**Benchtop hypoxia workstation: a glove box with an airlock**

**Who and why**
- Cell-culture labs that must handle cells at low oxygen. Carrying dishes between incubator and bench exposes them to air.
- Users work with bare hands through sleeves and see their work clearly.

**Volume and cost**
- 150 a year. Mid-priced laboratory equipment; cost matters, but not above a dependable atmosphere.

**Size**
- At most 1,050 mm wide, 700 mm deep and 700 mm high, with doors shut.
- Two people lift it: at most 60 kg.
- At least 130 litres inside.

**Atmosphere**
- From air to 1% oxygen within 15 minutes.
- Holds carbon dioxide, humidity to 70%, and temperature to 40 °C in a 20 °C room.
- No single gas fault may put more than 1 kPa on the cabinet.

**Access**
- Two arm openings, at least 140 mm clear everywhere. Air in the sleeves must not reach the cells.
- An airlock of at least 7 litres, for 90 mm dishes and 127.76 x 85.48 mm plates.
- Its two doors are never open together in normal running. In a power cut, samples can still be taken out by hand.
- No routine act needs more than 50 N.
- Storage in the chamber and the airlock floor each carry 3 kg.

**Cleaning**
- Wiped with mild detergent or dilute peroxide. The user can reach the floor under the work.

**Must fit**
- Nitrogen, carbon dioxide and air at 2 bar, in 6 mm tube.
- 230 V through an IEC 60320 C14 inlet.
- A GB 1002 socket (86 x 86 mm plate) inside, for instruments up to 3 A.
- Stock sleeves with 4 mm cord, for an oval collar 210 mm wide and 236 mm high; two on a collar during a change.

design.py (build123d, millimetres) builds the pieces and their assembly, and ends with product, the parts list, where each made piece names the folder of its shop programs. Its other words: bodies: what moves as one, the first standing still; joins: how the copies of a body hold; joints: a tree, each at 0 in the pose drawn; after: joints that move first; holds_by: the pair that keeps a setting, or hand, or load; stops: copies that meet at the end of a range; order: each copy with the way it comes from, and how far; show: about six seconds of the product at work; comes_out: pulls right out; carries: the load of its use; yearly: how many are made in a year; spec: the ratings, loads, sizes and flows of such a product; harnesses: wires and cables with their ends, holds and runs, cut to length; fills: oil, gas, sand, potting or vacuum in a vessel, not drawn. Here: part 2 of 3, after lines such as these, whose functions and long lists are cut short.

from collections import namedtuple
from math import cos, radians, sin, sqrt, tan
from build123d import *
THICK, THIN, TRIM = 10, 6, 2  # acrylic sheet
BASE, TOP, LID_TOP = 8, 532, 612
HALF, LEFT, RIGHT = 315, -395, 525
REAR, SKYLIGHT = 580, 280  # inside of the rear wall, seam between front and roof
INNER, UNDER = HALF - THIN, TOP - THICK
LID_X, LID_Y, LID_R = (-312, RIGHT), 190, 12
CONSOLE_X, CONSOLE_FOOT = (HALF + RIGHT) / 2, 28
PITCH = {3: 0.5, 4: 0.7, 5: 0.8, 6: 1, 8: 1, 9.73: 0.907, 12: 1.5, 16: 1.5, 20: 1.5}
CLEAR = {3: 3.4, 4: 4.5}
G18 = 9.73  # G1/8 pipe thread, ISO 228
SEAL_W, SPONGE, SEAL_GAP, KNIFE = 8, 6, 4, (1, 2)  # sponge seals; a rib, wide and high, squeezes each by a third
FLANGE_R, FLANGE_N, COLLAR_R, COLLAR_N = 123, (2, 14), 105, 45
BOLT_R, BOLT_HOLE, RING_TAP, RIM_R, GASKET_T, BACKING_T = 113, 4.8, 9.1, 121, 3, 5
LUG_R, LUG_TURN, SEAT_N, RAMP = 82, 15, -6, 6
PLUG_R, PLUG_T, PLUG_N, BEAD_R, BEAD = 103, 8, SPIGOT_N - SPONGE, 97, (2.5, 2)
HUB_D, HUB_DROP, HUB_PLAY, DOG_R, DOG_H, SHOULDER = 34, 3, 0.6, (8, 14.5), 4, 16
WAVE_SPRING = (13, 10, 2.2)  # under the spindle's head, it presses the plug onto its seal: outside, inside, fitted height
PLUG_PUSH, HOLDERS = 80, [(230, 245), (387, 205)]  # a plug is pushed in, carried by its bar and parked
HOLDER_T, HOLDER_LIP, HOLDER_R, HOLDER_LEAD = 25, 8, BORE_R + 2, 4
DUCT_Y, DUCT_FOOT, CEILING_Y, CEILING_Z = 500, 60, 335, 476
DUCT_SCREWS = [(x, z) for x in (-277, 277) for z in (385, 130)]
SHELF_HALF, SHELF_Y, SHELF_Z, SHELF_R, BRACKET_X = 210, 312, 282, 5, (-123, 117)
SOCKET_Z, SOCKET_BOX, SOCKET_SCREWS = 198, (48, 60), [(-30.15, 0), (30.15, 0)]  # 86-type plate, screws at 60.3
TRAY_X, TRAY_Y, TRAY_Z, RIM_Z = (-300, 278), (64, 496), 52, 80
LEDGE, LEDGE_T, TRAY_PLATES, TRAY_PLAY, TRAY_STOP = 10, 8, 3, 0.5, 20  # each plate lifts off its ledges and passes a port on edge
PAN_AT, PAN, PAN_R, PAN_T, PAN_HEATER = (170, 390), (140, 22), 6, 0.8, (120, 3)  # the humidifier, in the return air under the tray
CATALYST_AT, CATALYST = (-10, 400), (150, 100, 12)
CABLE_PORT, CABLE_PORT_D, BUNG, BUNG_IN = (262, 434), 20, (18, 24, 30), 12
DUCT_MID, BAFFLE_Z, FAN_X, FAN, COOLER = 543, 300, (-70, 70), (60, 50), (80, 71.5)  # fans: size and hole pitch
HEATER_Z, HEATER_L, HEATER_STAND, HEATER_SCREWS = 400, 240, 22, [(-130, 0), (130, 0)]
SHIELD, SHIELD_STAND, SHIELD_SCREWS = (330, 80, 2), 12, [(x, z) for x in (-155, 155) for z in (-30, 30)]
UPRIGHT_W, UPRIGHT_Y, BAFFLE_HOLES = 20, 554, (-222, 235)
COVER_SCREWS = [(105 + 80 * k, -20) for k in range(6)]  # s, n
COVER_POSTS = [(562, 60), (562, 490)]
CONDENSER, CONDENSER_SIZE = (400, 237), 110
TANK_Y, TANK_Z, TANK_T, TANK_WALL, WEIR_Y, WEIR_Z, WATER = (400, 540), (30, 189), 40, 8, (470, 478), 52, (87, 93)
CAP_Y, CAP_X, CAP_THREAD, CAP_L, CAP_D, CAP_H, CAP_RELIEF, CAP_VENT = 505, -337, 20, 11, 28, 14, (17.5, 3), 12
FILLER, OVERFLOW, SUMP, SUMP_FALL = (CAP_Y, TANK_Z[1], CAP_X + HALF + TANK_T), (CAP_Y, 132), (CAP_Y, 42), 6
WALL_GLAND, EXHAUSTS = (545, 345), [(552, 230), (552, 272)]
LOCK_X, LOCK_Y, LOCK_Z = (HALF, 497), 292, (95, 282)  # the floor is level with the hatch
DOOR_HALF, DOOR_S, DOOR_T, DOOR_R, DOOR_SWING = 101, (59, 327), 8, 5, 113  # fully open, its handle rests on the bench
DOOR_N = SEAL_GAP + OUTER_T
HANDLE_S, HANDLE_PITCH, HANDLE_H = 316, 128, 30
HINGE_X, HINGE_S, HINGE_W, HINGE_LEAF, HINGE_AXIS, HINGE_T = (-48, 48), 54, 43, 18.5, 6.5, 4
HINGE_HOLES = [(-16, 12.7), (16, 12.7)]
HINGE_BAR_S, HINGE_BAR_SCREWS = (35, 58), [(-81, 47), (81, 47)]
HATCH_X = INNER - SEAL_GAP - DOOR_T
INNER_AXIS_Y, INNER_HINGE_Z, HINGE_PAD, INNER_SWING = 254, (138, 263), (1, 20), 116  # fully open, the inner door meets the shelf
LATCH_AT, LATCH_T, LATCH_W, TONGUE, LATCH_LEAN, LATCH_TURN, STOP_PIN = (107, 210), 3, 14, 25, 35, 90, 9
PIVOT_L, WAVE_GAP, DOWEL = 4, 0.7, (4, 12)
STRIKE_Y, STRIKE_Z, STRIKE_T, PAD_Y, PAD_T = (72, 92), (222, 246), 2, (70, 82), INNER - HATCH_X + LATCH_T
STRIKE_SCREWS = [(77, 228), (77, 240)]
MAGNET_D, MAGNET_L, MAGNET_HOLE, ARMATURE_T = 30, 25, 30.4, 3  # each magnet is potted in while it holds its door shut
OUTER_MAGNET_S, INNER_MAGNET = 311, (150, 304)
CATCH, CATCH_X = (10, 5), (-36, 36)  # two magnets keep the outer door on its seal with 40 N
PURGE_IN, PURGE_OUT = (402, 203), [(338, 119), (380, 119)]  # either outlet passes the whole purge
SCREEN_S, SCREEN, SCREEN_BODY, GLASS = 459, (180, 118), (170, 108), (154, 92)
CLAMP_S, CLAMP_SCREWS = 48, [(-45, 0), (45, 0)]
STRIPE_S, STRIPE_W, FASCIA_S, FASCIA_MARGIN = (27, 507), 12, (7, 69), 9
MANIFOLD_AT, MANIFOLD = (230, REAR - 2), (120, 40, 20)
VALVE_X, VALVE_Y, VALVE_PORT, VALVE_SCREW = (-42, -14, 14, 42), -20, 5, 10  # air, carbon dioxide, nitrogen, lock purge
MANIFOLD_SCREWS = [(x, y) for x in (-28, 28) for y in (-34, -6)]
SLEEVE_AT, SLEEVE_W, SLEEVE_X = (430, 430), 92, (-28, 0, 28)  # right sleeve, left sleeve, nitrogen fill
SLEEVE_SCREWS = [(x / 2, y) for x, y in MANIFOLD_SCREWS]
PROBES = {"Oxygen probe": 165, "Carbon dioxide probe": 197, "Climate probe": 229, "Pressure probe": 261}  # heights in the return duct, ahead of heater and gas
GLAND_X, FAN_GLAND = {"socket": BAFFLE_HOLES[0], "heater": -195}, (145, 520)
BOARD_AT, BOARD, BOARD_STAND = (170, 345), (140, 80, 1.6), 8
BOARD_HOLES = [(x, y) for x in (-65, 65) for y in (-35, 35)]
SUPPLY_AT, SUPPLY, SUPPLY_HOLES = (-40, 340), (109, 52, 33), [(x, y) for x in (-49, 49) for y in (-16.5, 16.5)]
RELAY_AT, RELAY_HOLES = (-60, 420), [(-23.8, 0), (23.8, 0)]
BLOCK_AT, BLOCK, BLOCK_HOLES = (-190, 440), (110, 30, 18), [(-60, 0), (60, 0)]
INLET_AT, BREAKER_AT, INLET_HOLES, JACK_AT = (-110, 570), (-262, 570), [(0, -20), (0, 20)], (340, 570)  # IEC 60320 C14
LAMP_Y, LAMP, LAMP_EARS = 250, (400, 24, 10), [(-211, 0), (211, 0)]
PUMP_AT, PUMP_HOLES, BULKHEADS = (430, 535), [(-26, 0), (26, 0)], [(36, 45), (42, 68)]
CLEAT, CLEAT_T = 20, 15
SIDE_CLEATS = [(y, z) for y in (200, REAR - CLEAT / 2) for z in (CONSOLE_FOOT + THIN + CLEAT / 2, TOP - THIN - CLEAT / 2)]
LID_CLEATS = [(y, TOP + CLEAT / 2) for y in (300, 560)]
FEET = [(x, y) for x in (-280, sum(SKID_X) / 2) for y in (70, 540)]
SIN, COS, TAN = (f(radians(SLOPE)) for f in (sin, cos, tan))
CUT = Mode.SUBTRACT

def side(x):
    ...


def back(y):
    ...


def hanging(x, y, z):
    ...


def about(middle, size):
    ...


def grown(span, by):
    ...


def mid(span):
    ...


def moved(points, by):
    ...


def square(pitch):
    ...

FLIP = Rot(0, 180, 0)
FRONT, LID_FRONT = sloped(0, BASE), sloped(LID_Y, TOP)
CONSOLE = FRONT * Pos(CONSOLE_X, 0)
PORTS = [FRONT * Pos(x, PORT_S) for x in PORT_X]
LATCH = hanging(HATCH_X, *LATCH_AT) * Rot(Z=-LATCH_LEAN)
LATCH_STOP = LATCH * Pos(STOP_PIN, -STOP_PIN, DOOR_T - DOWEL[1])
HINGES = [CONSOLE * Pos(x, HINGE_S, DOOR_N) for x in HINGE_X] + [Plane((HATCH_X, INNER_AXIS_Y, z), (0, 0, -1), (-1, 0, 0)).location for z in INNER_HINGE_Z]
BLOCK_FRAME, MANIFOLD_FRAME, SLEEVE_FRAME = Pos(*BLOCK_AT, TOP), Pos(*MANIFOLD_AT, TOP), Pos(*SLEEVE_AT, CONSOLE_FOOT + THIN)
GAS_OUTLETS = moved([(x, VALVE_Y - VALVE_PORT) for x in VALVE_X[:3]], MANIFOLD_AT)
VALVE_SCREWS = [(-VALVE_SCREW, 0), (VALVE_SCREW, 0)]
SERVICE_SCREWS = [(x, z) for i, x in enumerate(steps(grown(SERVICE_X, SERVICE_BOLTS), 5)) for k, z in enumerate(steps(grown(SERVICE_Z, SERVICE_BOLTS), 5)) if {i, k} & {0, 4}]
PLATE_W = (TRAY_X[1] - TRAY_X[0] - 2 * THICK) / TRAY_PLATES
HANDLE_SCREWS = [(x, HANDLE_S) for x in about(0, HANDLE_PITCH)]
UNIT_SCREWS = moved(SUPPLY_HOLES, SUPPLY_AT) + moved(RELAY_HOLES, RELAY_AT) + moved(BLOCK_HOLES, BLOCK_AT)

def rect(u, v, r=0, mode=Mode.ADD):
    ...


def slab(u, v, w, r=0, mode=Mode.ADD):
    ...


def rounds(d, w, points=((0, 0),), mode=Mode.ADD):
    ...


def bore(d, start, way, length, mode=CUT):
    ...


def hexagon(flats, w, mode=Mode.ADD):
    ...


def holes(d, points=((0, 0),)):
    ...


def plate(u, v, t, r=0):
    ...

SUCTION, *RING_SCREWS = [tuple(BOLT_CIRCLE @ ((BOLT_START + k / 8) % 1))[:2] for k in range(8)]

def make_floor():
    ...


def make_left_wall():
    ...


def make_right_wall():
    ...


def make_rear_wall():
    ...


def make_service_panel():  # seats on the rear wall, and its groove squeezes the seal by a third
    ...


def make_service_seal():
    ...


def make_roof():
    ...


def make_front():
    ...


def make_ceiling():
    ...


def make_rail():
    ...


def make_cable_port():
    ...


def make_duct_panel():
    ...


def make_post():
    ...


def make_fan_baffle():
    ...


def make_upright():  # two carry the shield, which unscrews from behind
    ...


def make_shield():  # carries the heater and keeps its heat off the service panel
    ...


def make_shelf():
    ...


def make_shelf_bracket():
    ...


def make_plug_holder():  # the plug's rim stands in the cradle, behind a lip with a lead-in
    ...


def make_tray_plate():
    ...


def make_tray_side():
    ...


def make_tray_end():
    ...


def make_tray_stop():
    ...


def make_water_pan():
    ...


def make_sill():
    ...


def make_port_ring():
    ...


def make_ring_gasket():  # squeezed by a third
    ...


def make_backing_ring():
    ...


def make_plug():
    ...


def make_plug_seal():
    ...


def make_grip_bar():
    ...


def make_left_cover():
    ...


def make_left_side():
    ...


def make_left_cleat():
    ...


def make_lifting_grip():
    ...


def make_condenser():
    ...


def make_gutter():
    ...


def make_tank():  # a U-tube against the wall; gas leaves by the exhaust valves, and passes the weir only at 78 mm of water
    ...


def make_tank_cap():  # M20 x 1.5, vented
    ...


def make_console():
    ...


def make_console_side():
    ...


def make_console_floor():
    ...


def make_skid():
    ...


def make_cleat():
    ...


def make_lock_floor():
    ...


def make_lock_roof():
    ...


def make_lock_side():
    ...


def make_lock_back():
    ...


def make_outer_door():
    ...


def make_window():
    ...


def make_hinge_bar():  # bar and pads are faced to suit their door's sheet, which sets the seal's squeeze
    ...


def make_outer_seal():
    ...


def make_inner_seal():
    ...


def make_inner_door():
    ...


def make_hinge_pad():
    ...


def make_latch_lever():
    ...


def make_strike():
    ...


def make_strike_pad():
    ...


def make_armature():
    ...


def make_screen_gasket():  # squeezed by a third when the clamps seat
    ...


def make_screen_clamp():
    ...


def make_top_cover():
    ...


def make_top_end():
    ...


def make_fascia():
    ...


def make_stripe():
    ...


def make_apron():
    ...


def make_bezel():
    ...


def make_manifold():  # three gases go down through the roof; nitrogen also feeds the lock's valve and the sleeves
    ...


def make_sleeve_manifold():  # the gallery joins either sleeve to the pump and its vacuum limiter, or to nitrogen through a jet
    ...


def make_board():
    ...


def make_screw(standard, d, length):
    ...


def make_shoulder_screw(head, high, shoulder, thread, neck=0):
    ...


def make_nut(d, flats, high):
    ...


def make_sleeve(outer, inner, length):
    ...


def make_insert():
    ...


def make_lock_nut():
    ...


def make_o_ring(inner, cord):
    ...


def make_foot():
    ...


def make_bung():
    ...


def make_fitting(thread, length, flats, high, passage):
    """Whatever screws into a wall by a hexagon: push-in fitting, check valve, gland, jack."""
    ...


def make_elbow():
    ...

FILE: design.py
def make_bulkhead():
    with BuildPart() as p:
        add(make_fitting(12, THIN, 14, 18, 4))
        rounds(10, (-18, -THIN))
        holes(4)
    return p.part


def make_probe():
    with BuildPart() as p:
        rounds(13, (-32, -THIN))
        rounds(16, (-THIN, 0))
        hexagon(21, (0, 6))
        rounds(18, (6, 24))
    return p.part


def make_valve():
    with BuildPart() as p:
        slab(about(0, 26), about(0, 20), (0, 5), 2)
        slab(about(0, 13), about(0, 20), (5, 34), 2)
        holes(CLEAR[3], VALVE_SCREWS)
    return p.part


def make_fan(size, pitch):
    with BuildPart() as p:
        slab(about(0, size), about(0, size), (0, 25), 4)
        holes(size - 3)
        holes(CLEAR[4], square(pitch))
        rounds(size * 0.4, (0, 23))
        with Locations((0, 0, 1)), PolarLocations(size * 0.33, 4):
            Box(size * 0.33, 3, 2)
        with Locations((0, 0, 13)), PolarLocations(size * 0.31, 7):
            Box(size * 0.27, size * 0.24, 1.2, rotation=(45, 0, 0))
    return p.part


def make_heater():
    with BuildPart() as p:
        slab(about(0, HEATER_L + 36), about(0, 40), (0, 2))
        slab(about(0, HEATER_L), about(0, 24), (2, 16))
        with Locations((0, 0, 15)), GridLocations(6, 0, 39, 1):
            Box(1, 40, 26)
        holes(CLEAR[4], HEATER_SCREWS)
    return p.part


def make_socket():
    with BuildPart() as p:
        slab(about(0, 86), about(0, 86), (0, 9), 3)
        slab(about(0, SOCKET_BOX[0]), about(0, SOCKET_BOX[1]), (-32, 0), 4)
        rounds(4, (0, 7.5), SOCKET_SCREWS, CUT)
        with BuildSketch(Plane.XY.offset(9)):
            with Locations((-6.35, 18), (6.35, 18), (0, -8), Pos(-6.85, -22) * Rot(Z=30), Pos(6.85, -22) * Rot(Z=-30)):
                Rectangle(2.2, 8)
            with Locations((-9.5, 18), (9.5, 18)):
                Circle(2.8)
        extrude(amount=-22, mode=CUT)
    return p.part


def make_inlet():  # IEC 60320 C14, with fuse drawer and rocker
    with BuildPart() as p:
        slab(about(0, 58), about(0, 48), (0, 3), 5)
        slab(about(0, 48), about(0, 28), (-24, 0), 3)
        slab((-23, -6), about(0, 24), (-14, 3), 2, CUT)
        for x, y, high in ((-12.5, -7, 0), (-12.5, 7, 0), (-16.5, 0, 2)):
            slab(about(x, 4), about(y, 2), (-14, high))
        slab((-3, 6), about(0, 24), (3, 4))
        slab((10, 21), about(0, 18), (3, 7), 1)
        holes(CLEAR[3], INLET_HOLES)
    return p.part


def make_breaker():  # with its lever and test button
    with BuildPart() as p:
        slab(about(0, 58), about(0, 48), (0, 3), 5)
        slab(about(0, 48), about(0, 28), (-45, 0), 3)
        slab((-18, 4), about(0, 8), (3, 7), 1)
        rounds(7, (3, 5), [(15, 0)])
        holes(CLEAR[3], INLET_HOLES)
    return p.part


def make_lamp():  # hangs by its ears, and shines down through the skylight
    with BuildPart() as p:
        slab(about(0, LAMP[0]), about(0, LAMP[1]), (-LAMP[2], 0), 2)
        slab(about(0, LAMP[0] + 40), about(0, LAMP[1]), (0, 2), 2)
        holes(CLEAR[4], LAMP_EARS)
    return p.part


def make_unit(size, body, foot, points, d):
    """A cased unit on a foot with screw holes: supply, relay, terminal block, pump."""
    with BuildPart() as p:
        slab(about(0, size[0]), about(0, size[1]), (0, foot), 2)
        slab(about(0, body[0]), about(0, body[1]), (foot, body[2]), 2)
        holes(CLEAR[d], points)
    return p.part


def make_screen():
    with BuildPart() as p:
        slab(about(0, SCREEN[0]), about(0, SCREEN[1]), (TRIM + 2, TRIM + 5), 4)
        slab(about(0, SCREEN_BODY[0]), about(0, SCREEN_BODY[1]), (-THIN, TRIM + 2), 2)
        slab(about(0, 150), about(0, 80), (-26, -THIN), 2)
        slab(about(0, GLASS[0]), about(0, GLASS[1]), (TRIM + 4, TRIM + 5), mode=CUT)
        rounds(3, (-THIN, 2), [(x, s) for x, _ in CLAMP_SCREWS for s in (-CLAMP_S, CLAMP_S)], CUT)
    return p.part


def make_handle():
    with BuildPart() as p:
        with BuildSketch(Plane.XZ):
            rect(about(0, HANDLE_PITCH + 8), (-HANDLE_H, HANDLE_H), 18)
            rect(about(0, HANDLE_PITCH - 8), (8 - HANDLE_H, HANDLE_H - 8), 10, CUT)
        extrude(amount=6, both=True)
        fillet(p.edges().group_by(Axis.Y)[0] + p.edges().group_by(Axis.Y)[-1], 3.5)
        split(bisect_by=Plane.XY)
        rounds(4, (0, 10), [(x, 0) for x, _ in HANDLE_SCREWS], CUT)
    return p.part


def make_hinge_base():
    with BuildPart() as p:
        slab(about(0, HINGE_W), (-HINGE_LEAF, -HINGE_AXIS), (0, HINGE_T), 1.5)
        slab(about(0, 19), (-HINGE_LEAF - 1, 0), (0, 10), 1.5)
        bore(12, (-9.5, 0, HINGE_AXIS), (1, 0, 0), 19, Mode.ADD)
        bore(5, (-HINGE_W / 2, 0, HINGE_AXIS), (1, 0, 0), HINGE_W, Mode.ADD)
        holes(CLEAR[4], [(x, -y) for x, y in HINGE_HOLES])
        rounds(7, (10, 12), [(0, -14)])  # the screw that sets the friction
        for u, v in ((4.5, 1), (1, 4.5)):
            slab(about(0, u), about(-14, v), (10.5, 12), mode=CUT)
    return p.part


def make_hinge_leaf():
    with BuildPart() as p:
        slab(about(0, HINGE_W), (HINGE_AXIS, HINGE_LEAF), (0, HINGE_T), 1.5)
        wide = HINGE_W / 2 - 9.7
        for x in (-HINGE_W / 2, 9.7):
            slab((x, x + wide), (0, HINGE_AXIS + 2), (0.5, HINGE_T))
            bore(12, (x, 0, HINGE_AXIS), (1, 0, 0), wide, Mode.ADD)
        bore(5.1, (-HINGE_W / 2, 0, HINGE_AXIS), (1, 0, 0), HINGE_W)
        holes(CLEAR[4], HINGE_HOLES)
    return p.part


def at(frame, points, z=0, flip=False):
    return [frame * Pos(x, y, z) * Rot(0, 180 * flip, 0) for x, y in points]


def ports(frame, row, rear=False):
    return at(frame * back(0 if rear else -MANIFOLD[1]), [(x, MANIFOLD[2] / 2) for x in row], 0, rear)


def spot(frame, x=0, y=0, z=0):
    return [round(v, 2) for v in (frame * Pos(x, y, z)).position]


ROOF = Pos(0, 0, TOP)
RING_BOLTS = [place for port in PORTS for place in at(port, RING_SCREWS, -THICK - BACKING_T, True)]
FANS = [Pos(x, DUCT_MID, BAFFLE_Z + THICK) for x in FAN_X]
COOLER_FRAME = side(-HALF) * Pos(*CONDENSER) * FLIP
HEATER_FRAME = back(UPRIGHT_Y + 2 * SHIELD_STAND + SHIELD[2]) * Pos(0, HEATER_Z)
SERVICE_FRAME, LAMP_FRAME, PAN_FRAME = back(REAR + 2 * THICK), ROOF * Pos(0, LAMP_Y), Pos(*PAN_AT, BASE + THICK)
CLAMPS = [CONSOLE * Pos(0, SCREEN_S, -THIN) * Rot(0, 180, turn) * Pos(0, CLAMP_S) for turn in (0, 180)]
ARMATURES = [CONSOLE * Pos(0, OUTER_MAGNET_S, SEAL_GAP) * FLIP, side(HATCH_X + DOOR_T) * Pos(*INNER_MAGNET)]
CATCHES = at(ARMATURES[0], [(x, 0) for x in CATCH_X])
MAGNETS = [place * Pos(0, 0, ARMATURE_T) for place in ARMATURES]
INLET_FRAME, BREAKER_FRAME = at(back(REAR + THICK), [INLET_AT, BREAKER_AT], 0, True)
PUMP_FRAME = Pos(*PUMP_AT, CONSOLE_FOOT + THIN)
ELBOWS = [port * Pos(*SUCTION, -THICK) * FLIP for port in PORTS] + at(MANIFOLD_FRAME * side(MANIFOLD[0] / 2) * Pos(VALVE_Y + VALVE_PORT, MANIFOLD[2] / 2) * Rot(Z=-90), [(0, 0)])
BULKHEAD_FRAMES = at(side(INNER), BULKHEADS, 0, True)
VALVES = [frame * Pos(x, VALVE_Y, MANIFOLD[2]) for frame, row in ((MANIFOLD_FRAME, VALVE_X), (SLEEVE_FRAME, SLEEVE_X)) for x in row]
VALVES[-1] *= Rot(Z=180)  # a valve's inlet lies opposite its lead, and the fill valve is fed from the front
LIMITER, PUMP_PORT = ports(SLEEVE_FRAME, SLEEVE_X[:2], True)
GAS_FITTINGS = [*ports(MANIFOLD_FRAME, VALVE_X[:3], True), *ports(MANIFOLD_FRAME, VALVE_X[3:]), *at(back(LOCK_Y + THIN), [PURGE_IN], 0, True), *ports(SLEEVE_FRAME, SLEEVE_X), PUMP_PORT]
PROBE_FRAMES = {name: side(HALF) * Pos(DUCT_MID, z) for name, z in PROBES.items()}
LEFT_STRIP = FRONT * side(-HALF - THICK)

SCREWS = {  # standard, diameter, length, places
    "Ring screw": ("ISO7380", 4, 25, RING_BOLTS),
    "Ring plug": ("ISO4026", 4, 5, [port * back(-FLANGE_R + 0.5) * Pos(0, mid(FLANGE_N)) for port in PORTS]),
    "Duct screw": ("ISO7045", 4, 16, at(back(DUCT_Y), DUCT_SCREWS)),
    "Socket screw": ("ISO7380", 4, 12, at(back(DUCT_Y + THIN) * Pos(0, SOCKET_Z), SOCKET_SCREWS, 0, True)),
    "Fan screw": ("ISO4762", 4, 35, [place for fan in FANS for place in at(fan, square(FAN[1]), 25)]),
    "Cooler screw": ("ISO4762", 4, 35, at(COOLER_FRAME, square(COOLER[1]), CLEAT_T + 25)),
    "Shield screw": ("ISO7045", 3, 25, at(HEATER_FRAME, SHIELD_SCREWS, SHIELD_STAND, True)),
    "Service screw": ("ISO7380", 4, 16, at(SERVICE_FRAME, SERVICE_SCREWS, 0, True)),
    "Lamp screw": ("ISO7380", 4, 12, at(LAMP_FRAME, LAMP_EARS, CLEAT_T + 2)),
    "Heater screw": ("ISO4762", 4, 16, at(HEATER_FRAME, HEATER_SCREWS, HEATER_STAND + 2)),
    "Cover screw": ("ISO7380", 4, 16, at(LEFT_STRIP, COVER_SCREWS, THICK + THIN + 0.8)),
    "Left screw": ("ISO7380", 4, 16, at(side(LEFT), COVER_POSTS, 0, True) + at(side(LID_X[0]), LID_CLEATS, 0, True)),
    "Right screw": ("ISO7380", 4, 16, at(side(RIGHT), SIDE_CLEATS + LID_CLEATS)),
    "Hinge screw": ("ISO4762", 4, 12, [place for way in (1, -1) for hinge in HINGES for place in at(hinge, [(x, way * y) for x, y in HINGE_HOLES], HINGE_T)]),
    "Bar screw": ("ISO7045", 4, 25, at(CONSOLE, HINGE_BAR_SCREWS, DOOR_N - 2.5)),
    "Handle screw": ("ISO7380", 4, 20, at(CONSOLE, HANDLE_SCREWS, SEAL_GAP, True)),
    "Strike screw": ("ISO7045", 3, 10, at(side(INNER - PAD_T - STRIKE_T), STRIKE_SCREWS, 0, True)),
    "Clamp screw": ("ISO7045", 3, 8, [place for clamp in CLAMPS for place in at(clamp, CLAMP_SCREWS, 2)]),
    "Manifold screw": ("ISO4762", 3, 25, at(MANIFOLD_FRAME, MANIFOLD_SCREWS, MANIFOLD[2] - 1) + at(SLEEVE_FRAME, SLEEVE_SCREWS, MANIFOLD[2] - 1)),
    "Manifold plug": ("ISO4026", 5, 5, [SLEEVE_FRAME * side(x) * Pos(VALVE_Y + VALVE_PORT, MANIFOLD[2] / 2) * Rot(0, 180 * (x < 0), 0) for x in about(0, SLEEVE_W)]),
    "Valve screw": ("ISO7045", 3, 10, [place for valve in VALVES for place in at(valve, VALVE_SCREWS, 5)]),
    "Board screw": ("ISO7045", 3, 16, at(ROOF, moved(BOARD_HOLES, BOARD_AT), BOARD_STAND + BOARD[2])),
    "Unit screw": ("ISO7045", 3, 10, at(ROOF, UNIT_SCREWS, 4)),
    "Pump screw": ("ISO7380", 4, 16, at(PUMP_FRAME, PUMP_HOLES, 4)),
    "Inlet screw": ("ISO7045", 3, 10, at(INLET_FRAME, INLET_HOLES, 3) + at(BREAKER_FRAME, INLET_HOLES, 3)),
}


def each(places, piece):
    return [place * piece for place in places]


def screws(name):
    return each(SCREWS[name][3], make_screw(*SCREWS[name][:3]))


if __name__ == "__main__":
    assembly = Compound(children=[
        Pos(0, 0, BASE) * make_floor(),  # Floor-1
        side(-HALF) * make_left_wall(),  # Left wall-1
        side(INNER) * make_right_wall(),  # Right wall-1
        back(REAR + THICK) * make_rear_wall(),  # Rear wall-1
        SERVICE_FRAME * make_service_panel(),  # Service panel-1
        back(REAR + THICK + SPONGE) * make_service_seal(),  # Service seal-1
        *each(at(back(REAR + THICK), SERVICE_SCREWS, 0, True), make_insert()),  # Insert
        Pos(0, 0, UNDER) * make_roof(),  # Roof-1
        FRONT * make_front(),  # Front-1
        Pos(0, DUCT_Y + THIN, CEILING_Z) * Rot(180, 0, 0) * make_ceiling(),  # Ceiling-1
        side(-INNER) * make_rail(),  # Rail-1
        side(-INNER) * Pos(*CABLE_PORT) * make_cable_port(),  # Cable port-1
        side(BUNG_IN - HALF) * Pos(*CABLE_PORT) * FLIP * make_bung(),  # Bung-1
        back(DUCT_Y + THIN) * make_duct_panel(),  # Duct panel-1
        *each(at(back(REAR), DUCT_SCREWS) + at(side(-HALF), COVER_POSTS, 0, True), make_post()),  # Post
        Pos(0, 0, BAFFLE_Z) * make_fan_baffle(),  # Fan baffle-1
        Pos(0, 0, SHELF_Z - THIN) * make_shelf(),  # Shelf-1
        *each([side(x) * Pos(DUCT_Y, SHELF_Z - THIN) for x in BRACKET_X], make_shelf_bracket()),  # Shelf bracket
        *each([side(HOLDER_T - INNER) * Pos(*HOLDERS[0]) * FLIP, side(INNER - HOLDER_T) * Pos(*HOLDERS[1])], make_plug_holder()),  # Plug holder
        *each([Pos(TRAY_X[0] + THICK + PLATE_W * (k + 0.5), 0, TRAY_Z) for k in range(TRAY_PLATES)], make_tray_plate()),  # Tray plate
        *each([side(TRAY_X[0]), side(TRAY_X[1] - THICK)], make_tray_side()),  # Tray side
        *each([back(TRAY_Y[0]) * Pos(mid(TRAY_X), 0) * FLIP, back(TRAY_Y[1]) * Pos(mid(TRAY_X), 0)], make_tray_end()),  # Tray end
        *each([Pos(x, TRAY_Y[0] - 1, BASE + THICK) for x in grown(TRAY_X, -THICK / 2)], make_tray_stop()),  # Tray stop
        PAN_FRAME * make_sleeve(PAN_HEATER[0], 0, PAN_HEATER[1]),  # Pan heater-1
        PAN_FRAME * Pos(0, 0, PAN_HEATER[1]) * make_water_pan(),  # Water pan-1
        Pos(*CATALYST_AT, BASE + THICK) * plate(about(0, CATALYST[0]), about(0, CATALYST[1]), CATALYST[2], 8),  # Catalyst-1
        Pos(0, 0, RIM_Z - THICK) * make_sill(),  # Sill-1
        *each(PORTS, make_port_ring()),  # Port ring
        *each(PORTS, make_ring_gasket()),  # Ring gasket
        *each([port * Pos(0, 0, -THICK - BACKING_T) for port in PORTS], make_backing_ring()),  # Backing ring
        *each([port * Pos(0, 0, PLUG_N) for port in PORTS], make_plug()),  # Plug
        *each([port * Pos(0, 0, PLUG_N) for port in PORTS], make_plug_seal()),  # Plug seal
        *each([port * Pos(0, 0, SEAT_N) for port in PORTS], make_grip_bar()),  # Grip bar
        *each([port * Pos(0, 0, SEAT_N - HUB_DROP - SHOULDER) * FLIP for port in PORTS], make_shoulder_screw(13, 5.5, SHOULDER, 11, 2.5)),  # Spindle
        *each([port * Pos(0, 0, SEAT_N - HUB_DROP - HUB_PLAY - 1.1) for port in PORTS], make_o_ring(8, 1.5)),  # Spindle ring
        *each([port * Pos(0, 0, SEAT_N - HUB_DROP - SHOULDER) for port in PORTS], make_sleeve(*WAVE_SPRING)),  # Spindle spring
        *each(ELBOWS, make_elbow()),  # Elbow
        *each(BULKHEAD_FRAMES, make_bulkhead()),  # Bulkhead
        FRONT * make_left_cover(),  # Left cover-1
        side(LEFT) * make_left_side(),  # Left side-1
        LEFT_STRIP * make_left_cleat(),  # Left cleat-1
        *each(at(LEFT_STRIP, COVER_SCREWS, THICK + THIN), make_sleeve(9, 4.3, 0.8)),  # Sealing washer
        side(-INNER) * Pos(*CONDENSER) * make_condenser(),  # Condenser-1
        side(-INNER) * make_gutter(),  # Gutter-1
        side(-HALF - TANK_T) * make_tank(),  # Tank-1
        Pos(CAP_X, CAP_Y, TANK_Z[1]) * make_tank_cap(),  # Tank cap-1
        side(-HALF - TANK_T) * Pos(*OVERFLOW) * FLIP * make_fitting(G18, THIN, 12, 20, 4),  # Drain fitting-1
        side(-HALF - TANK_T) * Pos(*SUMP) * FLIP * make_fitting(G18, THIN, 14, 24, 4),  # Drain coupling-1
        *each(at(side(-HALF), EXHAUSTS, 0, True), make_fitting(20, THIN, 24, 30, 13)),  # Exhaust valve
        side(-HALF - TANK_T) * make_lifting_grip(),  # Lifting grip-1
        CONSOLE * make_console(),  # Console-1
        side(RIGHT - THIN) * make_console_side(),  # Console side-1
        Pos(0, 0, CONSOLE_FOOT) * make_console_floor(),  # Console floor-1
        Pos(0, 0, BASE) * make_skid(),  # Skid-1
        *each(at(side(RIGHT - THIN - CLEAT_T), SIDE_CLEATS + LID_CLEATS) + at(side(LID_X[0] + THIN), LID_CLEATS) + at(COOLER_FRAME, square(COOLER[1])) + at(LAMP_FRAME, LAMP_EARS), make_cleat()),  # Cleat
        Pos(0, 0, LOCK_Z[0] - THICK) * make_lock_floor(),  # Lock floor-1
        Pos(0, 0, LOCK_Z[1]) * make_lock_roof(),  # Lock roof-1
        side(LOCK_X[1]) * make_lock_side(),  # Lock side-1
        back(LOCK_Y + THIN) * make_lock_back(),  # Lock back-1
        CONSOLE * Pos(0, 0, SEAL_GAP) * make_outer_door(),  # Outer door-1
        CONSOLE * Pos(0, 0, SEAL_GAP) * make_window(),  # Window-1
        CONSOLE * Pos(0, HANDLE_S, DOOR_N) * make_handle(),  # Handle-1

        CONSOLE * make_hinge_bar(),  # Hinge bar-1
        *each(at(CONSOLE, HINGE_BAR_SCREWS, -THIN, True), make_nut(4, 7, 3.2)),  # Bar nut
        CONSOLE * make_outer_seal(),  # Outer seal-1
        side(HATCH_X) * make_inner_door(),  # Inner door-1
        side(INNER - SPONGE) * make_inner_seal(),  # Inner seal-1
        *each([side(HATCH_X) * Pos(0, z) for z in INNER_HINGE_Z], make_hinge_pad()),  # Hinge pad
        *each(HINGES, make_hinge_base()),  # Hinge base
        *each(HINGES, make_hinge_leaf()),  # Hinge leaf
        LATCH * make_latch_lever(),  # Latch lever-1
        LATCH * Pos(0, 0, -LATCH_T - WAVE_GAP) * FLIP * make_shoulder_screw(13, 3.1, PIVOT_L, 11),  # Latch pivot-1
        LATCH * Pos(0, 0, 0.1 - LATCH_T - WAVE_GAP) * make_sleeve(16, 8.4, 0.5),  # Wave washer-1
        LATCH * Pos(0, 0, DOOR_T) * make_nut(6, 10, 3),  # Latch nut-1
        LATCH_STOP * make_sleeve(DOWEL[0], 0, DOWEL[1]),  # Stop pin-1
        hanging(INNER - PAD_T, 0, 0) * make_strike(),  # Strike-1
        side(INNER - PAD_T) * make_strike_pad(),  # Strike pad-1
        *each(ARMATURES + CATCHES, make_armature()),  # Armature
        *each([place * Pos(0, 0, ARMATURE_T) for place in CATCHES], make_sleeve(CATCH[0], 0, CATCH[1])),  # Catch magnet
        *each(MAGNETS, make_sleeve(MAGNET_D, 0, MAGNET_L)),  # Door magnet
        *each(GAS_FITTINGS, make_fitting(G18, THIN, 12, 20, 4)),  # Gas fitting
        *each(at(back(LOCK_Y + THIN), PURGE_OUT, 0, True), make_fitting(20, THIN, 24, 30, 13)),  # Check valve
        CONSOLE * Pos(0, SCREEN_S) * make_screen(),  # Screen-1
        CONSOLE * Pos(0, SCREEN_S, TRIM + 4) * plate(about(0, GLASS[0]), about(0, GLASS[1]), 1),  # Screen glass-1
        CONSOLE * Pos(0, SCREEN_S, TRIM) * make_screen_gasket(),  # Screen gasket-1
        *each(CLAMPS, make_screen_clamp()),  # Screen clamp
        LID_FRONT * make_top_cover(),  # Top cover-1
        *each([side(LID_X[0]), side(LID_X[1] - THIN)], make_top_end()),  # Top end
        LID_FRONT * make_fascia(),  # Fascia-1
        FRONT * Pos(mid((LEFT, -HALF)), mid(STRIPE_S)) * make_stripe(),  # Stripe-1
        FRONT * make_apron(),  # Apron-1
        CONSOLE * make_bezel(),  # Bezel-1
        MANIFOLD_FRAME * make_manifold(),  # Manifold-1
        *each(at(ROOF, GAS_OUTLETS, -0.6), make_o_ring(4, 1.5)),  # Outlet ring
        SLEEVE_FRAME * make_sleeve_manifold(),  # Sleeve manifold-1
        LIMITER * make_fitting(G18, THIN, 14, 24, 4),  # Vacuum limiter-1
        *each(VALVES, make_valve()),  # Valve
        PROBE_FRAMES["Oxygen probe"] * make_probe(),  # Oxygen probe-1
        PROBE_FRAMES["Carbon dioxide probe"] * make_probe(),  # Carbon dioxide probe-1
        PROBE_FRAMES["Climate probe"] * make_probe(),  # Climate probe-1
        PROBE_FRAMES["Pressure probe"] * make_probe(),  # Pressure probe-1
        *each(at(ROOF, [(x, DUCT_MID) for x in GLAND_X.values()]), make_fitting(12, 8, 15, 20, 5.7)),  # Mains gland
        ROOF * Pos(*FAN_GLAND) * make_fitting(12, 8, 15, 20, 5.5),  # Fan gland-1
        side(-HALF) * Pos(*WALL_GLAND) * FLIP * make_fitting(12, THIN, 15, 20, 3.2),  # Wall gland-1
        ROOF * Pos(*BOARD_AT, BOARD_STAND) * make_board(),  # Board-1
        *each(at(ROOF, moved(BOARD_HOLES, BOARD_AT)), make_sleeve(6, 3.2, BOARD_STAND)),  # Board spacer
        ROOF * Pos(*SUPPLY_AT) * make_unit(SUPPLY, (90, *SUPPLY[1:]), 4, SUPPLY_HOLES, 3),  # Supply-1
        ROOF * Pos(*RELAY_AT) * make_unit((58, 44), (38, 44, 24), 3.5, RELAY_HOLES, 4),  # Relay-1
        *each(at(ROOF, moved(RELAY_HOLES, RELAY_AT), 3.5), make_sleeve(7, 3.2, 0.5)),  # Relay washer
        BLOCK_FRAME * make_unit((BLOCK[0] + 22, BLOCK[1]), BLOCK, 4, BLOCK_HOLES, 3),  # Terminal block-1
        PUMP_FRAME * make_unit((64, 70), (40, 70, 44), 4, PUMP_HOLES, 4),  # Pump-1
        *each(at(PUMP_FRAME, PUMP_HOLES, -THIN, True), make_lock_nut()),  # Pump nut
        INLET_FRAME * make_inlet(),  # Mains inlet-1
        BREAKER_FRAME * make_breaker(),  # Socket breaker-1
        back(REAR + THICK) * Pos(*JACK_AT) * FLIP * make_fitting(8, THICK + 2, 10, 6, 3.6),  # Pedal jack-1
        LAMP_FRAME * Pos(0, 0, CLEAT_T) * make_lamp(),  # Lamp-1
        back(DUCT_Y) * Pos(0, SOCKET_Z) * make_socket(),  # Socket-1
        *each(FANS, make_fan(*FAN)),  # Fan
        COOLER_FRAME * Pos(0, 0, CLEAT_T) * make_fan(*COOLER),  # Cooler fan-1
        HEATER_FRAME * Pos(0, 0, HEATER_STAND) * make_heater(),  # Heater-1
        *each(at(HEATER_FRAME, HEATER_SCREWS, SHIELD_STAND + SHIELD[2]), make_sleeve(8, 4.2, HEATER_STAND - SHIELD_STAND - SHIELD[2])),  # Heater spacer
        *each(at(HEATER_FRAME, HEATER_SCREWS, SHIELD_STAND, True), make_nut(4, 7, 3.2)),  # Heater nut
        HEATER_FRAME * Pos(0, 0, SHIELD_STAND) * make_shield(),  # Shield-1
        *each(at(HEATER_FRAME, SHIELD_SCREWS, SHIELD_STAND + SHIELD[2]), make_sleeve(8, 3.2, SHIELD_STAND)),  # Shield spacer
        *each([back(UPRIGHT_Y) * Pos(x, 0) for x, _ in SHIELD_SCREWS[::2]], make_upright()),  # Upright
        *each(at(Pos(0, 0, BASE), FEET), make_foot()),  # Foot
        *screws("Ring screw"),  # Ring screw
        *screws("Ring plug"),  # Ring plug
        *screws("Duct screw"),  # Duct screw
        *screws("Socket screw"),  # Socket screw
        *screws("Fan screw"),  # Fan screw
        *screws("Cooler screw"),  # Cooler screw
        *screws("Shield screw"),  # Shield screw
        *screws("Heater screw"),  # Heater screw
        *screws("Service screw"),  # Service screw
        *screws("Lamp screw"),  # Lamp screw
        *screws("Cover screw"),  # Cover screw
        *screws("Left screw"),  # Left screw
        *screws("Right screw"),  # Right screw
        *screws("Hinge screw"),  # Hinge screw
        *screws("Bar screw"),  # Bar screw
        *screws("Handle screw"),  # Handle screw
        *screws("Strike screw"),  # Strike screw
        *screws("Clamp screw"),  # Clamp screw
        *screws("Manifold screw"),  # Manifold screw
        *screws("Manifold plug"),  # Manifold plug
        *screws("Valve screw"),  # Valve screw
        *screws("Board screw"),  # Board screw
        *screws("Unit screw"),  # Unit screw
        *screws("Pump screw"),  # Pump screw
        *screws("Inlet screw"),  # Inlet screw
    ])


# ---- The product
def made(material, finish, *names):
    return {name: {"folder": name.lower().replace(" ", "_"), "material": material, "finish": finish} for name in names}


def bought(name, finish, material, grams, *threads):
    return {"bought": name, "finish": finish, "material": material, "grams": grams, "threads": list(threads)}


def thread(d, z0, z1, male=True, x=0, y=0):
    return {"male": male, "d": d, "pitch": PITCH[d], "from": [x, y, z0], "to": [x, y, z1]}


def copies(name, *numbers):
    """The copies with these numbers; without numbers, the one copy, or all screws of that name."""
    return [f"{name}-{k}" for k in numbers or range(1, len(SCREWS[name][3]) + 1 if name in SCREWS else 2)]


def put(way, *steps, travel=60):
    return [{"put": copies(s) if isinstance(s, str) else s, "from": way, "travel": travel} for s in steps]


def group(name, steps, way, travel):
    return [{"group": name, "steps": steps}, {"put": ["@" + name], "from": way, "travel": travel}]


def glued(first, *others):
    first, *others = [name if name[-1].isdigit() else name + "-1" for name in (first, *others)]
    return [[first, other, "glue"] for other in others]


WHITE, BLUE, BLACK, STEEL = "white plastic", "#9fc2f5 plastic", "black plastic", "stainless steel"
UP, DOWN, AHEAD, BEHIND, PORTSIDE, OUTSIDE = [0, 0, 1], [0, 0, -1], [0, -1, 0], [0, 1, 0], [-1, 0, 0], [1, 0, 0]
OUT, IN = [0, -COS, SIN], [0, COS, -SIN]
TORQUE_HINGE = "adjustable torque hinge 43 x 37, to 1.4 N m, set to 1 N m"
TOUCHSCREEN = "7 inch serial touchscreen 24 V 5 W, IP65 front"

PIECES = {
    **made("acrylic", WHITE, "Floor", "Left wall", "Right wall", "Rear wall", "Roof", "Ceiling", "Rail", "Cable port", "Duct panel", "Post", "Fan baffle", "Shelf", "Shelf bracket",
           "Plug holder", "Tray plate", "Tray side", "Tray end", "Sill", "Left cover", "Left side", "Left cleat", "Gutter", "Console", "Console side", "Console floor", "Skid", "Cleat",
           "Lock floor", "Lock roof", "Lock side", "Lock back", "Outer door", "Hinge bar", "Hinge pad", "Top cover", "Top end",
           "Service panel", "Upright", "Tray stop", "Lifting grip"),
    **made("acrylic", "clear", "Front", "Window", "Inner door", "Strike pad", "Tank"),
    **made("acrylic", BLUE, "Fascia", "Stripe", "Apron", "Bezel"),
    **made("cast polyurethane", BLACK, "Port ring", "Backing ring", "Plug", "Grip bar"),
    **made("acetal (POM)", BLACK, "Tank cap"),
    **made("foam", "black rubber", "Ring gasket", "Screen gasket"),  # gaskets and seals are soft closed-cell EPDM sponge
    **made("foam", "white rubber", "Plug seal", "Outer seal", "Inner seal", "Service seal"),
    **made("stainless steel 304", STEEL, "Latch lever", "Strike", "Screen clamp", "Shield", "Water pan"),
    **made("stainless steel 430", STEEL, "Armature"),
    **made("aluminium 5052-H32", "anodised aluminium", "Condenser"),
    **made("aluminium 6061-T6", "anodised aluminium", "Manifold", "Sleeve manifold"),
    **made("FR4", "green", "Board"),
    **{name: {"bought": f"{standard} M{d}x{length}", "finish": STEEL} for name, (standard, d, length, _) in SCREWS.items()},
    "Sealing washer": {"bought": "NYLON M4"},
    "Wave washer": {"bought": "DIN137 M8", "finish": STEEL},
    "Relay washer": {"bought": "ISO7089 M3", "finish": STEEL},
    "Heater nut": {"bought": "ISO4032 M4", "finish": STEEL},
    "Bar nut": {"bought": "ISO4032 M4", "finish": STEEL},
    "Pump nut": {"bought": "ISO10511 M4", "finish": STEEL},
    "Latch nut": {"bought": "ISO4035 M6", "finish": STEEL},
    "Stop pin": {"bought": "ISO2338 4x12", "finish": STEEL},
    "Spindle ring": {"bought": "ORING 8x1.5", "material": "rubber EPDM"},
    "Outlet ring": {"bought": "ORING 4x1.5", "material": "rubber EPDM"},
    "Foot": {"bought": "FOOT 30x8"},
    "Insert": {"bought": "INSERT M4x6"},
    "Catch magnet": {"bought": "MAGNET 10x5"},
    "Spindle": bought("shoulder screw 8 x 16, M6, ISO 7379", STEEL, "stainless steel 304", 13, thread(6, -SHOULDER, -SHOULDER - 11)),
    "Spindle spring": bought("wave spring washer 13 x 10 with shim ends, 50 N at 2.2 high, 5 free", STEEL, "stainless spring steel 301", 0.5),
    "Latch pivot": bought("low-head shoulder screw 8 x 4, M6", STEEL, "stainless steel 304", 7, thread(6, -PIVOT_L, -PIVOT_L - 11)),
    "Bung": bought("tapered rubber bung 18/24 x 30, slit to take a lead", "black rubber", "rubber EPDM", 12),
    "Catalyst": bought("palladium catalyst sachet 150 x 100, in stainless gauze", STEEL, "stainless steel 304", 120),  # for anaerobic work, with 5% hydrogen mix on the air inlet
    "Hinge base": bought(TORQUE_HINGE, BLACK, "acetal (POM)", 14),
    "Hinge leaf": bought(TORQUE_HINGE, BLACK, "acetal (POM)", 8),
    "Handle": bought("bow handle, 128 centres", "black paint", "aluminium 6063-T6", 40, *[thread(4, 0, 10, False, x) for x, _ in HANDLE_SCREWS]),
    "Door magnet": bought("holding electromagnet 30 x 25, 180 N while fed 24 V 3 W, with door sensor, potted", "nickel", "mild steel S235", 120),
    **dict.fromkeys(("Gas fitting", "Drain fitting"), bought("push-in fitting G1/8 for 6 mm tube, with seal", BLACK, "PBT-GF30", 8, thread(G18, 0, -THIN))),
    # With the inner door open, the lock's check valves hold the chamber's pressure too
    **dict.fromkeys(("Check valve", "Exhaust valve"), bought("check valve M20, 13 mm bore, opens at 300 Pa, passes 100 l/min below 800 Pa, with seal", WHITE, "PP", 12, thread(20, 0, -THIN))),
    "Vacuum limiter": bought("vacuum relief valve G1/8, opens at 10 kPa, with seal", BLACK, "PBT-GF30", 10, thread(G18, 0, -THIN)),
    "Drain coupling": bought("self-sealing quick coupling G1/8 for a drain hose, with seal", WHITE, "PP", 8, thread(G18, 0, -THIN)),
    "Elbow": bought("push-in elbow M5 for 6 mm tube, with seal", BLACK, "PBT-GF30", 5, thread(5, 0, -5)),
    "Bulkhead": bought("push-in bulkhead union for 6 mm tube, M12, with seal", BLACK, "PBT-GF30", 8, thread(12, 0, -THIN)),
    "Valve": bought("2/2 manifold solenoid valve, normally closed, 2 mm orifice, 24 V 2.5 W, with seals", BLACK, "PBT-GF30", 40),
    "Oxygen probe": bought("optical oxygen probe 0 to 25%, 24 V 0.5 W, 0 to 5 V out, M16, with seal", STEEL, "stainless steel 316", 45, thread(16, 0, -THIN)),
    "Carbon dioxide probe": bought("infrared carbon dioxide probe 0 to 20%, 24 V 1 W, 0 to 5 V out, M16, with seal", STEEL, "stainless steel 316", 45, thread(16, 0, -THIN)),
    "Climate probe": bought("temperature and humidity probe 24 V 0.3 W, 0 to 5 V out, M16, with seal", STEEL, "stainless steel 316", 45, thread(16, 0, -THIN)),
    "Pressure probe": bought("pressure transmitter 0 to 1000 Pa, 24 V 0.3 W, 0 to 5 V out, M16, with seal", STEEL, "stainless steel 316", 45, thread(16, 0, -THIN)),
    "Mains gland": bought("sealed cable gland M12 for 5.7 mm cable", "grey plastic", "PA6", 5, thread(12, 0, -8)),
    "Fan gland": bought("sealed cable gland M12 with eight-wire insert", "grey plastic", "PA6", 5, thread(12, 0, -8)),
    "Wall gland": bought("sealed cable gland M12 with two-wire insert", "grey plastic", "PA6", 5, thread(12, 0, -THIN)),
    "Screen": bought(TOUCHSCREEN, BLACK, "PC-ABS", 420, *[thread(3, -THIN, 2, False, x, s) for x, _ in CLAMP_SCREWS for s in (-CLAMP_S, CLAMP_S)]),
    "Screen glass": bought(TOUCHSCREEN, "#bcd8f2 plastic", "glass", 35),
    "Supply": bought("encapsulated power supply 230 V to 24 V 90 W, class II", BLACK, "PBT-GF30 V0", 280),
    "Relay": bought("solid-state relay 230 V 10 A, 24 V input, with finger guard", BLACK, "PBT-GF30 V0", 90),
    "Terminal block": bought("shrouded push-in distribution block, 3 poles x 5 ways, 230 V 16 A", "grey plastic", "PA6 V0", 60),
    "Pump": bought("diaphragm vacuum pump 24 V 7 W, 10 l/min", BLACK, "PA6-GF30", 220),
    "Mains inlet": bought("IEC C14 inlet 230 V with double-pole switch and 5 x 20 fuse T6.3 A", BLACK, "PA6 V0", 35),
    "Socket breaker": bought("panel-mount double-pole residual-current circuit breaker 230 V, 4 A, 10 mA", BLACK, "PA6 V0", 110),
    "Pedal jack": bought("3.5 mm three-pole panel jack, M8", STEEL, "brass C360", 5, thread(8, 0, -THICK)),  # twin pedal, sleeves, mains cord and outside hoses are left off
    "Lamp": bought("LED light bar 24 V 5 W, 400 long, with mounting ears", "white plastic", "aluminium 6063-T6", 110),
    "Socket": bought("GB 1002 socket 230 V 10 A, 86 x 86, in a sealed back box", WHITE, "PC V0", 110, *[thread(4, 0, 7.5, False, x) for x, _ in SOCKET_SCREWS]),
    "Fan": bought("fan 60 x 25, 24 V 2 W, IP55", BLACK, "PBT-GF30 V0", 60),
    "Cooler fan": bought("fan 80 x 25, 24 V 2 W", BLACK, "PBT-GF30 V0", 85),
    "Heater": bought("finned air heater 230 V 200 W with thermostat and thermal fuse", "aluminium", "aluminium 6063-T6", 380),
    "Pan heater": bought("self-adhesive PTC heating mat 24 V 15 W, self-limiting at 55 C, IP67", "#b5502e plastic", "silicone", 50),
    "Heater spacer": bought("stainless spacer 8 x 4.2 x 8", STEEL, "stainless steel 304", 2),
    "Shield spacer": bought("PTFE spacer 8 x 3.2 x 12", WHITE, "PTFE", 1),
    "Board spacer": bought("nylon spacer 6 x 3.2 x 8", WHITE, "PA6", 0.2),
}

PIECES["Cover screw"].update(finish=WHITE, material="PA6")
PIECES["Tank cap"]["threads"] = [thread(CAP_THREAD, -CAP_RELIEF[1], -CAP_L)]
PIECES["Tank"]["threads"] = [{**thread(CAP_THREAD, 0, 0, False), "from": list(FILLER), "to": [CAP_Y, TANK_Z[1] - CAP_L, FILLER[2]]}]

INSERTS = copies("Insert", *range(1, len(SERVICE_SCREWS) + 1))

JOINS = [  # solvent cement between acrylic pieces, film under trims, seals, heating mat and feet, silicone under the condenser, acrylic adhesive on metal
    *glued("Floor", "Left wall", "Right wall", "Rear wall", "Front", "Foot-1", "Foot-2", "Tray stop-1", "Tray stop-2", "Pan heater"),
    *glued("Rear wall", "Left wall", "Right wall", "Roof", "Fan baffle", "Console", "Console floor", *copies("Post", 1, 2, 3, 4)),
    *glued("Left wall", "Roof", "Front", "Ceiling", "Fan baffle", "Rail", "Cable port", "Plug holder-1", "Condenser", "Gutter", "Tank", "Lifting grip", "Post-5", "Post-6",
           *copies("Cleat", 9, 10, 11, 12)),
    *glued("Right wall", "Roof", "Front", "Ceiling", "Fan baffle", "Plug holder-2", "Sill", "Hinge pad-1", "Hinge pad-2", "Strike pad", "Inner seal", "Door magnet-2",
           "Skid", "Console", "Console floor", "Lock floor", "Lock roof", "Lock back"),
    *glued("Front", "Roof", "Apron", "Cleat-13", "Cleat-14"),
    *glued("Roof", "Ceiling", "Cleat-7", "Cleat-8", "Upright-1", "Upright-2"),
    *glued("Fan baffle", "Upright-1", "Upright-2"),
    *glued("Service panel", "Service seal"),
    *glued("Duct panel", "Shelf", "Shelf bracket-1", "Shelf bracket-2"),
    *glued("Shelf", "Shelf bracket-1", "Shelf bracket-2"),
    *glued("Tray end-1", "Tray side-1", "Tray side-2"), *glued("Tray end-2", "Tray side-1", "Tray side-2"),
    *glued("Console", "Lock floor", "Lock roof", "Lock side", "Console floor", "Outer seal", "Bezel", "Door magnet-1", "Catch magnet-1", "Catch magnet-2", *copies("Cleat", 2, 4, 5, 6)),
    *glued("Lock side", "Lock floor", "Lock roof", "Lock back"),
    *glued("Lock back", "Lock floor", "Lock roof"),
    *glued("Console floor", "Skid", "Cleat-1", "Cleat-3"),
    *glued("Skid", "Foot-3", "Foot-4"),
    *glued("Left cover", "Left side", "Left cleat", "Stripe"),
    *glued("Top cover", "Top end-1", "Top end-2", "Fascia"),
    *glued("Outer door", "Window", *copies("Armature", 1, 3, 4)), *glued("Inner door", "Stop pin", "Armature-2"), *glued("Plug-1", "Plug seal-1"), *glued("Plug-2", "Plug seal-2"),
    *[glued(f"{a}-{k}", f"{b}-{k}")[0] for k in (1, 2) for a, b in (("Spindle", "Grip bar"), ("Ring plug", "Port ring"))],  # thread locker for plastics, which also seals the plugs
    *glued("Latch nut", "Latch pivot"), *glued("Sleeve manifold", *copies("Manifold plug")),
    ["Bung-1", "Left wall-1", "press"], *[[insert, "Rear wall-1", "press"] for insert in INSERTS],
    *[[name, "Floor-1", "rests"] for name in ("Tray side-1", "Tray side-2", "Catalyst-1")], ["Water pan-1", "Pan heater-1", "rests"],
    *[[loose, bearer, "rests"] for loose in copies("Tray plate", 1, 2, 3) for bearer in copies("Tray end", 1, 2)],
]

ORDER = [  # the outer door's magnets lie loose in the console, and are potted only when that door hangs
    {"put": ["Floor-1"]}, *put(BEHIND, "Rear wall", INSERTS), *put(PORTSIDE, "Left wall"), *put(OUTSIDE, "Right wall", "Skid"), *put(DOWN, copies("Foot", 1, 2, 3, 4), travel=10),
    *put(UP, "Fan baffle", copies("Upright", 1, 2), copies("Fan", 1, 2), "Fan screw", "Pan heater", travel=300),
    *put(AHEAD, copies("Post", 1, 2, 3, 4), travel=600), *put(UP, "Roof"), *put(AHEAD, "Ceiling", travel=500), *put(BEHIND, copies("Shield spacer", 1, 2, 3, 4)),
    *group("heater", [{"put": ["Shield-1"]}, *put(AHEAD, copies("Heater spacer", 1, 2), "Heater", "Heater screw"), *put(BEHIND, copies("Heater nut", 1, 2))], BEHIND, 100), *put(BEHIND, "Shield screw"),
    *put(PORTSIDE, copies("Exhaust valve", 1, 2), "Wall gland", copies("Post", 5, 6), "Tank", "Lifting grip", copies("Cleat", 9, 10, 11, 12), "Cooler fan", "Cooler screw", "Drain fitting", "Drain coupling"),
    *put(UP, "Tank cap", travel=20),
    *put(UP, copies("Outlet ring", 1, 2, 3), "Manifold", copies("Manifold screw", 1, 2, 3, 4), copies("Valve", 1, 2, 3, 4), copies("Valve screw", *range(1, 9)), copies("Mains gland", 1, 2) + ["Fan gland-1"],
         copies("Board spacer", 1, 2, 3, 4), "Board", "Board screw", ["Supply-1", "Relay-1", "Terminal block-1"], copies("Relay washer", 1, 2), "Unit screw", copies("Cleat", 7, 8), travel=90),
    *put(OUTSIDE, copies("Elbow", 3), [f"{name}-1" for name in PROBES]), *put(AHEAD, copies("Gas fitting", 4), travel=15),
    *put(BEHIND, copies("Gas fitting", 1, 2, 3), "Mains inlet", "Socket breaker", "Inlet screw", "Pedal jack"),
    *group("duct panel", [{"put": ["Duct panel-1"]}, *put(AHEAD, copies("Shelf bracket", 1, 2), "Shelf", "Socket"), *put(BEHIND, "Socket screw")], AHEAD, 600),
    *put(AHEAD, "Duct screw", travel=600),
    *put(OUTSIDE, "Rail", "Cable port", ["Plug holder-1", "Condenser-1", "Gutter-1"], travel=30),
    *put(PORTSIDE, ["Plug holder-2", "Sill-1", "Hinge pad-1", "Hinge pad-2", "Strike pad-1", "Inner seal-1", "Bulkhead-1", "Bulkhead-2"], travel=30),
    *group("inner door", [{"put": ["Inner door-1"]}, *put(OUTSIDE, copies("Armature", 2)), *put(PORTSIDE, "Stop pin", "Latch lever", "Wave washer", "Latch pivot"), *put(OUTSIDE, "Latch nut")], PORTSIDE, 100),
    *put(PORTSIDE, ["Hinge base-3", "Hinge leaf-3"], ["Hinge base-4", "Hinge leaf-4"], copies("Hinge screw", 5, 6, 7, 8, 13, 14, 15, 16), "Strike", "Strike screw", travel=30),
    *put(OUTSIDE, copies("Door magnet", 2)),
    *group("left cover", [{"put": ["Left cover-1"]}, *put(PORTSIDE, "Left side"), *put(OUTSIDE, "Left cleat"), *put(OUT, "Stripe")], PORTSIDE, 100),
    *put(OUTSIDE, copies("Sealing washer", 1, 2, 3, 4, 5, 6), "Cover screw", travel=20), *put(PORTSIDE, copies("Left screw", 1, 2)), *put(PORTSIDE, "Bung", travel=100),
    *put(AHEAD, "Water pan", "Catalyst", travel=600),
    *group("tray", [{"put": ["Tray side-1"]}, *put(OUTSIDE, copies("Tray end", 1, 2), copies("Tray side", 2))], AHEAD, 600),
    *put(UP, copies("Tray stop", 1, 2), copies("Tray plate", 1, 2, 3), travel=35),
    *group("front", [{"put": ["Front-1"]}, *put(OUT, copies("Ring gasket", 1, 2), copies("Port ring", 1, 2)), *put([0, -SIN, -COS], "Ring plug", travel=8),
                     *put(IN, copies("Backing ring", 1, 2), "Ring screw", copies("Elbow", 1, 2)),
                     *[step for k in (1, 2) for step in group(f"plug {k}", [{"put": [f"Plug-{k}"]}, *put(OUT, copies("Plug seal", k), copies("Spindle ring", k))], IN, 60)],
                     *put(OUT, copies("Grip bar", 1, 2), travel=80), *put(IN, copies("Spindle spring", 1, 2), copies("Spindle", 1, 2))], AHEAD, 400),
    *put(UP, copies("Cleat", 13, 14), "Lamp", "Lamp screw"),
    *put(OUTSIDE, "Console floor", "Lock floor", "Lock roof", "Lock back", "Lock side", travel=250), *put(BEHIND, ["Gas fitting-5", "Check valve-1", "Check valve-2"], travel=15),
    *group("sleeve valves", [{"put": ["Sleeve manifold-1"]}, *put(PORTSIDE, copies("Manifold plug", 1)), *put(OUTSIDE, copies("Manifold plug", 2)),
                             *put(AHEAD, copies("Gas fitting", 6, 7, 8)), *put(BEHIND, ["Gas fitting-9", "Vacuum limiter-1"])], UP, 60),
    *put(UP, copies("Manifold screw", 5, 6, 7, 8), copies("Valve", 5, 6, 7), copies("Valve screw", *range(9, 15))),
    *put(UP, "Pump", "Pump screw", copies("Cleat", 1, 3)), *put(DOWN, copies("Pump nut", 1, 2), travel=10),
    *group("console", [{"put": ["Console-1"]}, *put(OUT, "Bezel", "Screen gasket", ["Screen-1", "Screen glass-1"], "Outer seal", "Hinge bar", "Bar screw"),
                       *put(IN, copies("Screen clamp", 1, 2), "Clamp screw", copies("Bar nut", 1, 2), ["Door magnet-1", "Catch magnet-1", "Catch magnet-2"], travel=30),
                       *put(DOWN, copies("Cleat", 2, 4)), *put(UP, copies("Cleat", 5, 6))], AHEAD, 600),
    *group("outer door", [{"put": ["Outer door-1"]}, *put(OUT, "Handle"), *put(IN, "Window", "Handle screw", copies("Armature", 1, 3, 4))], OUT, 60),
    *put(OUT, ["Hinge base-1", "Hinge leaf-1"], ["Hinge base-2", "Hinge leaf-2"], copies("Hinge screw", 1, 2, 3, 4, 9, 10, 11, 12), "Apron"),
    *group("service panel", [{"put": ["Service panel-1"]}, *put(AHEAD, "Service seal")], BEHIND, 60), *put(BEHIND, "Service screw"),
    *put(OUTSIDE, "Console side", copies("Right screw", 1, 2, 3, 4)),
    *group("top cover", [{"put": ["Top cover-1"]}, *put(PORTSIDE, copies("Top end", 1)), *put(OUTSIDE, copies("Top end", 2)), *put(OUT, "Fascia")], UP, 100),
    *put(PORTSIDE, copies("Left screw", 3, 4)), *put(OUTSIDE, copies("Right screw", 5, 6)),
]


# ---- Wiring and hoses
def end(on, by, where, out, pitch=2):
    return {"on": on if on[-1].isdigit() else on + "-1", "by": by, "at": where, "out": out, "row": OUTSIDE if out[1] else BEHIND, "pitch": pitch}


def pole(way):
    return end("Terminal block", "spring", spot(BLOCK_FRAME, 22 * way, 0, BLOCK[2]), UP, 6)


def tape(on, where, along):
    return {"by": "tape", "on": on + "-1", "at": where, "along": along}


def gland(on, x, y=DUCT_MID):
    return {"by": on, "at": spot(ROOF, x, y, 10), "along": DOWN}


def valve(k):
    return 2, end(f"Valve-{k}", "lead", spot(VALVES[k - 1], 0, -10, 24), BEHIND if k == len(VALVES) else AHEAD)


def fitting(k, out):
    return end(f"Gas fitting-{k}", "fitting", spot(GAS_FITTINGS[k - 1], z=20), out)


def elbow(k, out):
    return end(f"Elbow-{k}", "fitting", spot(ELBOWS[k - 1], 0, -18, 13), out)


def bulkhead(k, out):
    return end(f"Bulkhead-{k}", "fitting", spot(BULKHEAD_FRAMES[k - 1], z=-18 * out[0]), out)


def link(name, after, a, b, via, holds=None, **conductors):
    """One run from end a to end b."""
    return {"name": name, "after": after, "ends": {"a": a, "b": b}, "holds": holds or {}, "runs": [["a", *via, "b"]], **conductors}


def pair(*cores):
    return [[net, f"a.{i}", f"b.{k}", size, amps] for k, (net, i, size, amps) in enumerate(cores, 1)]
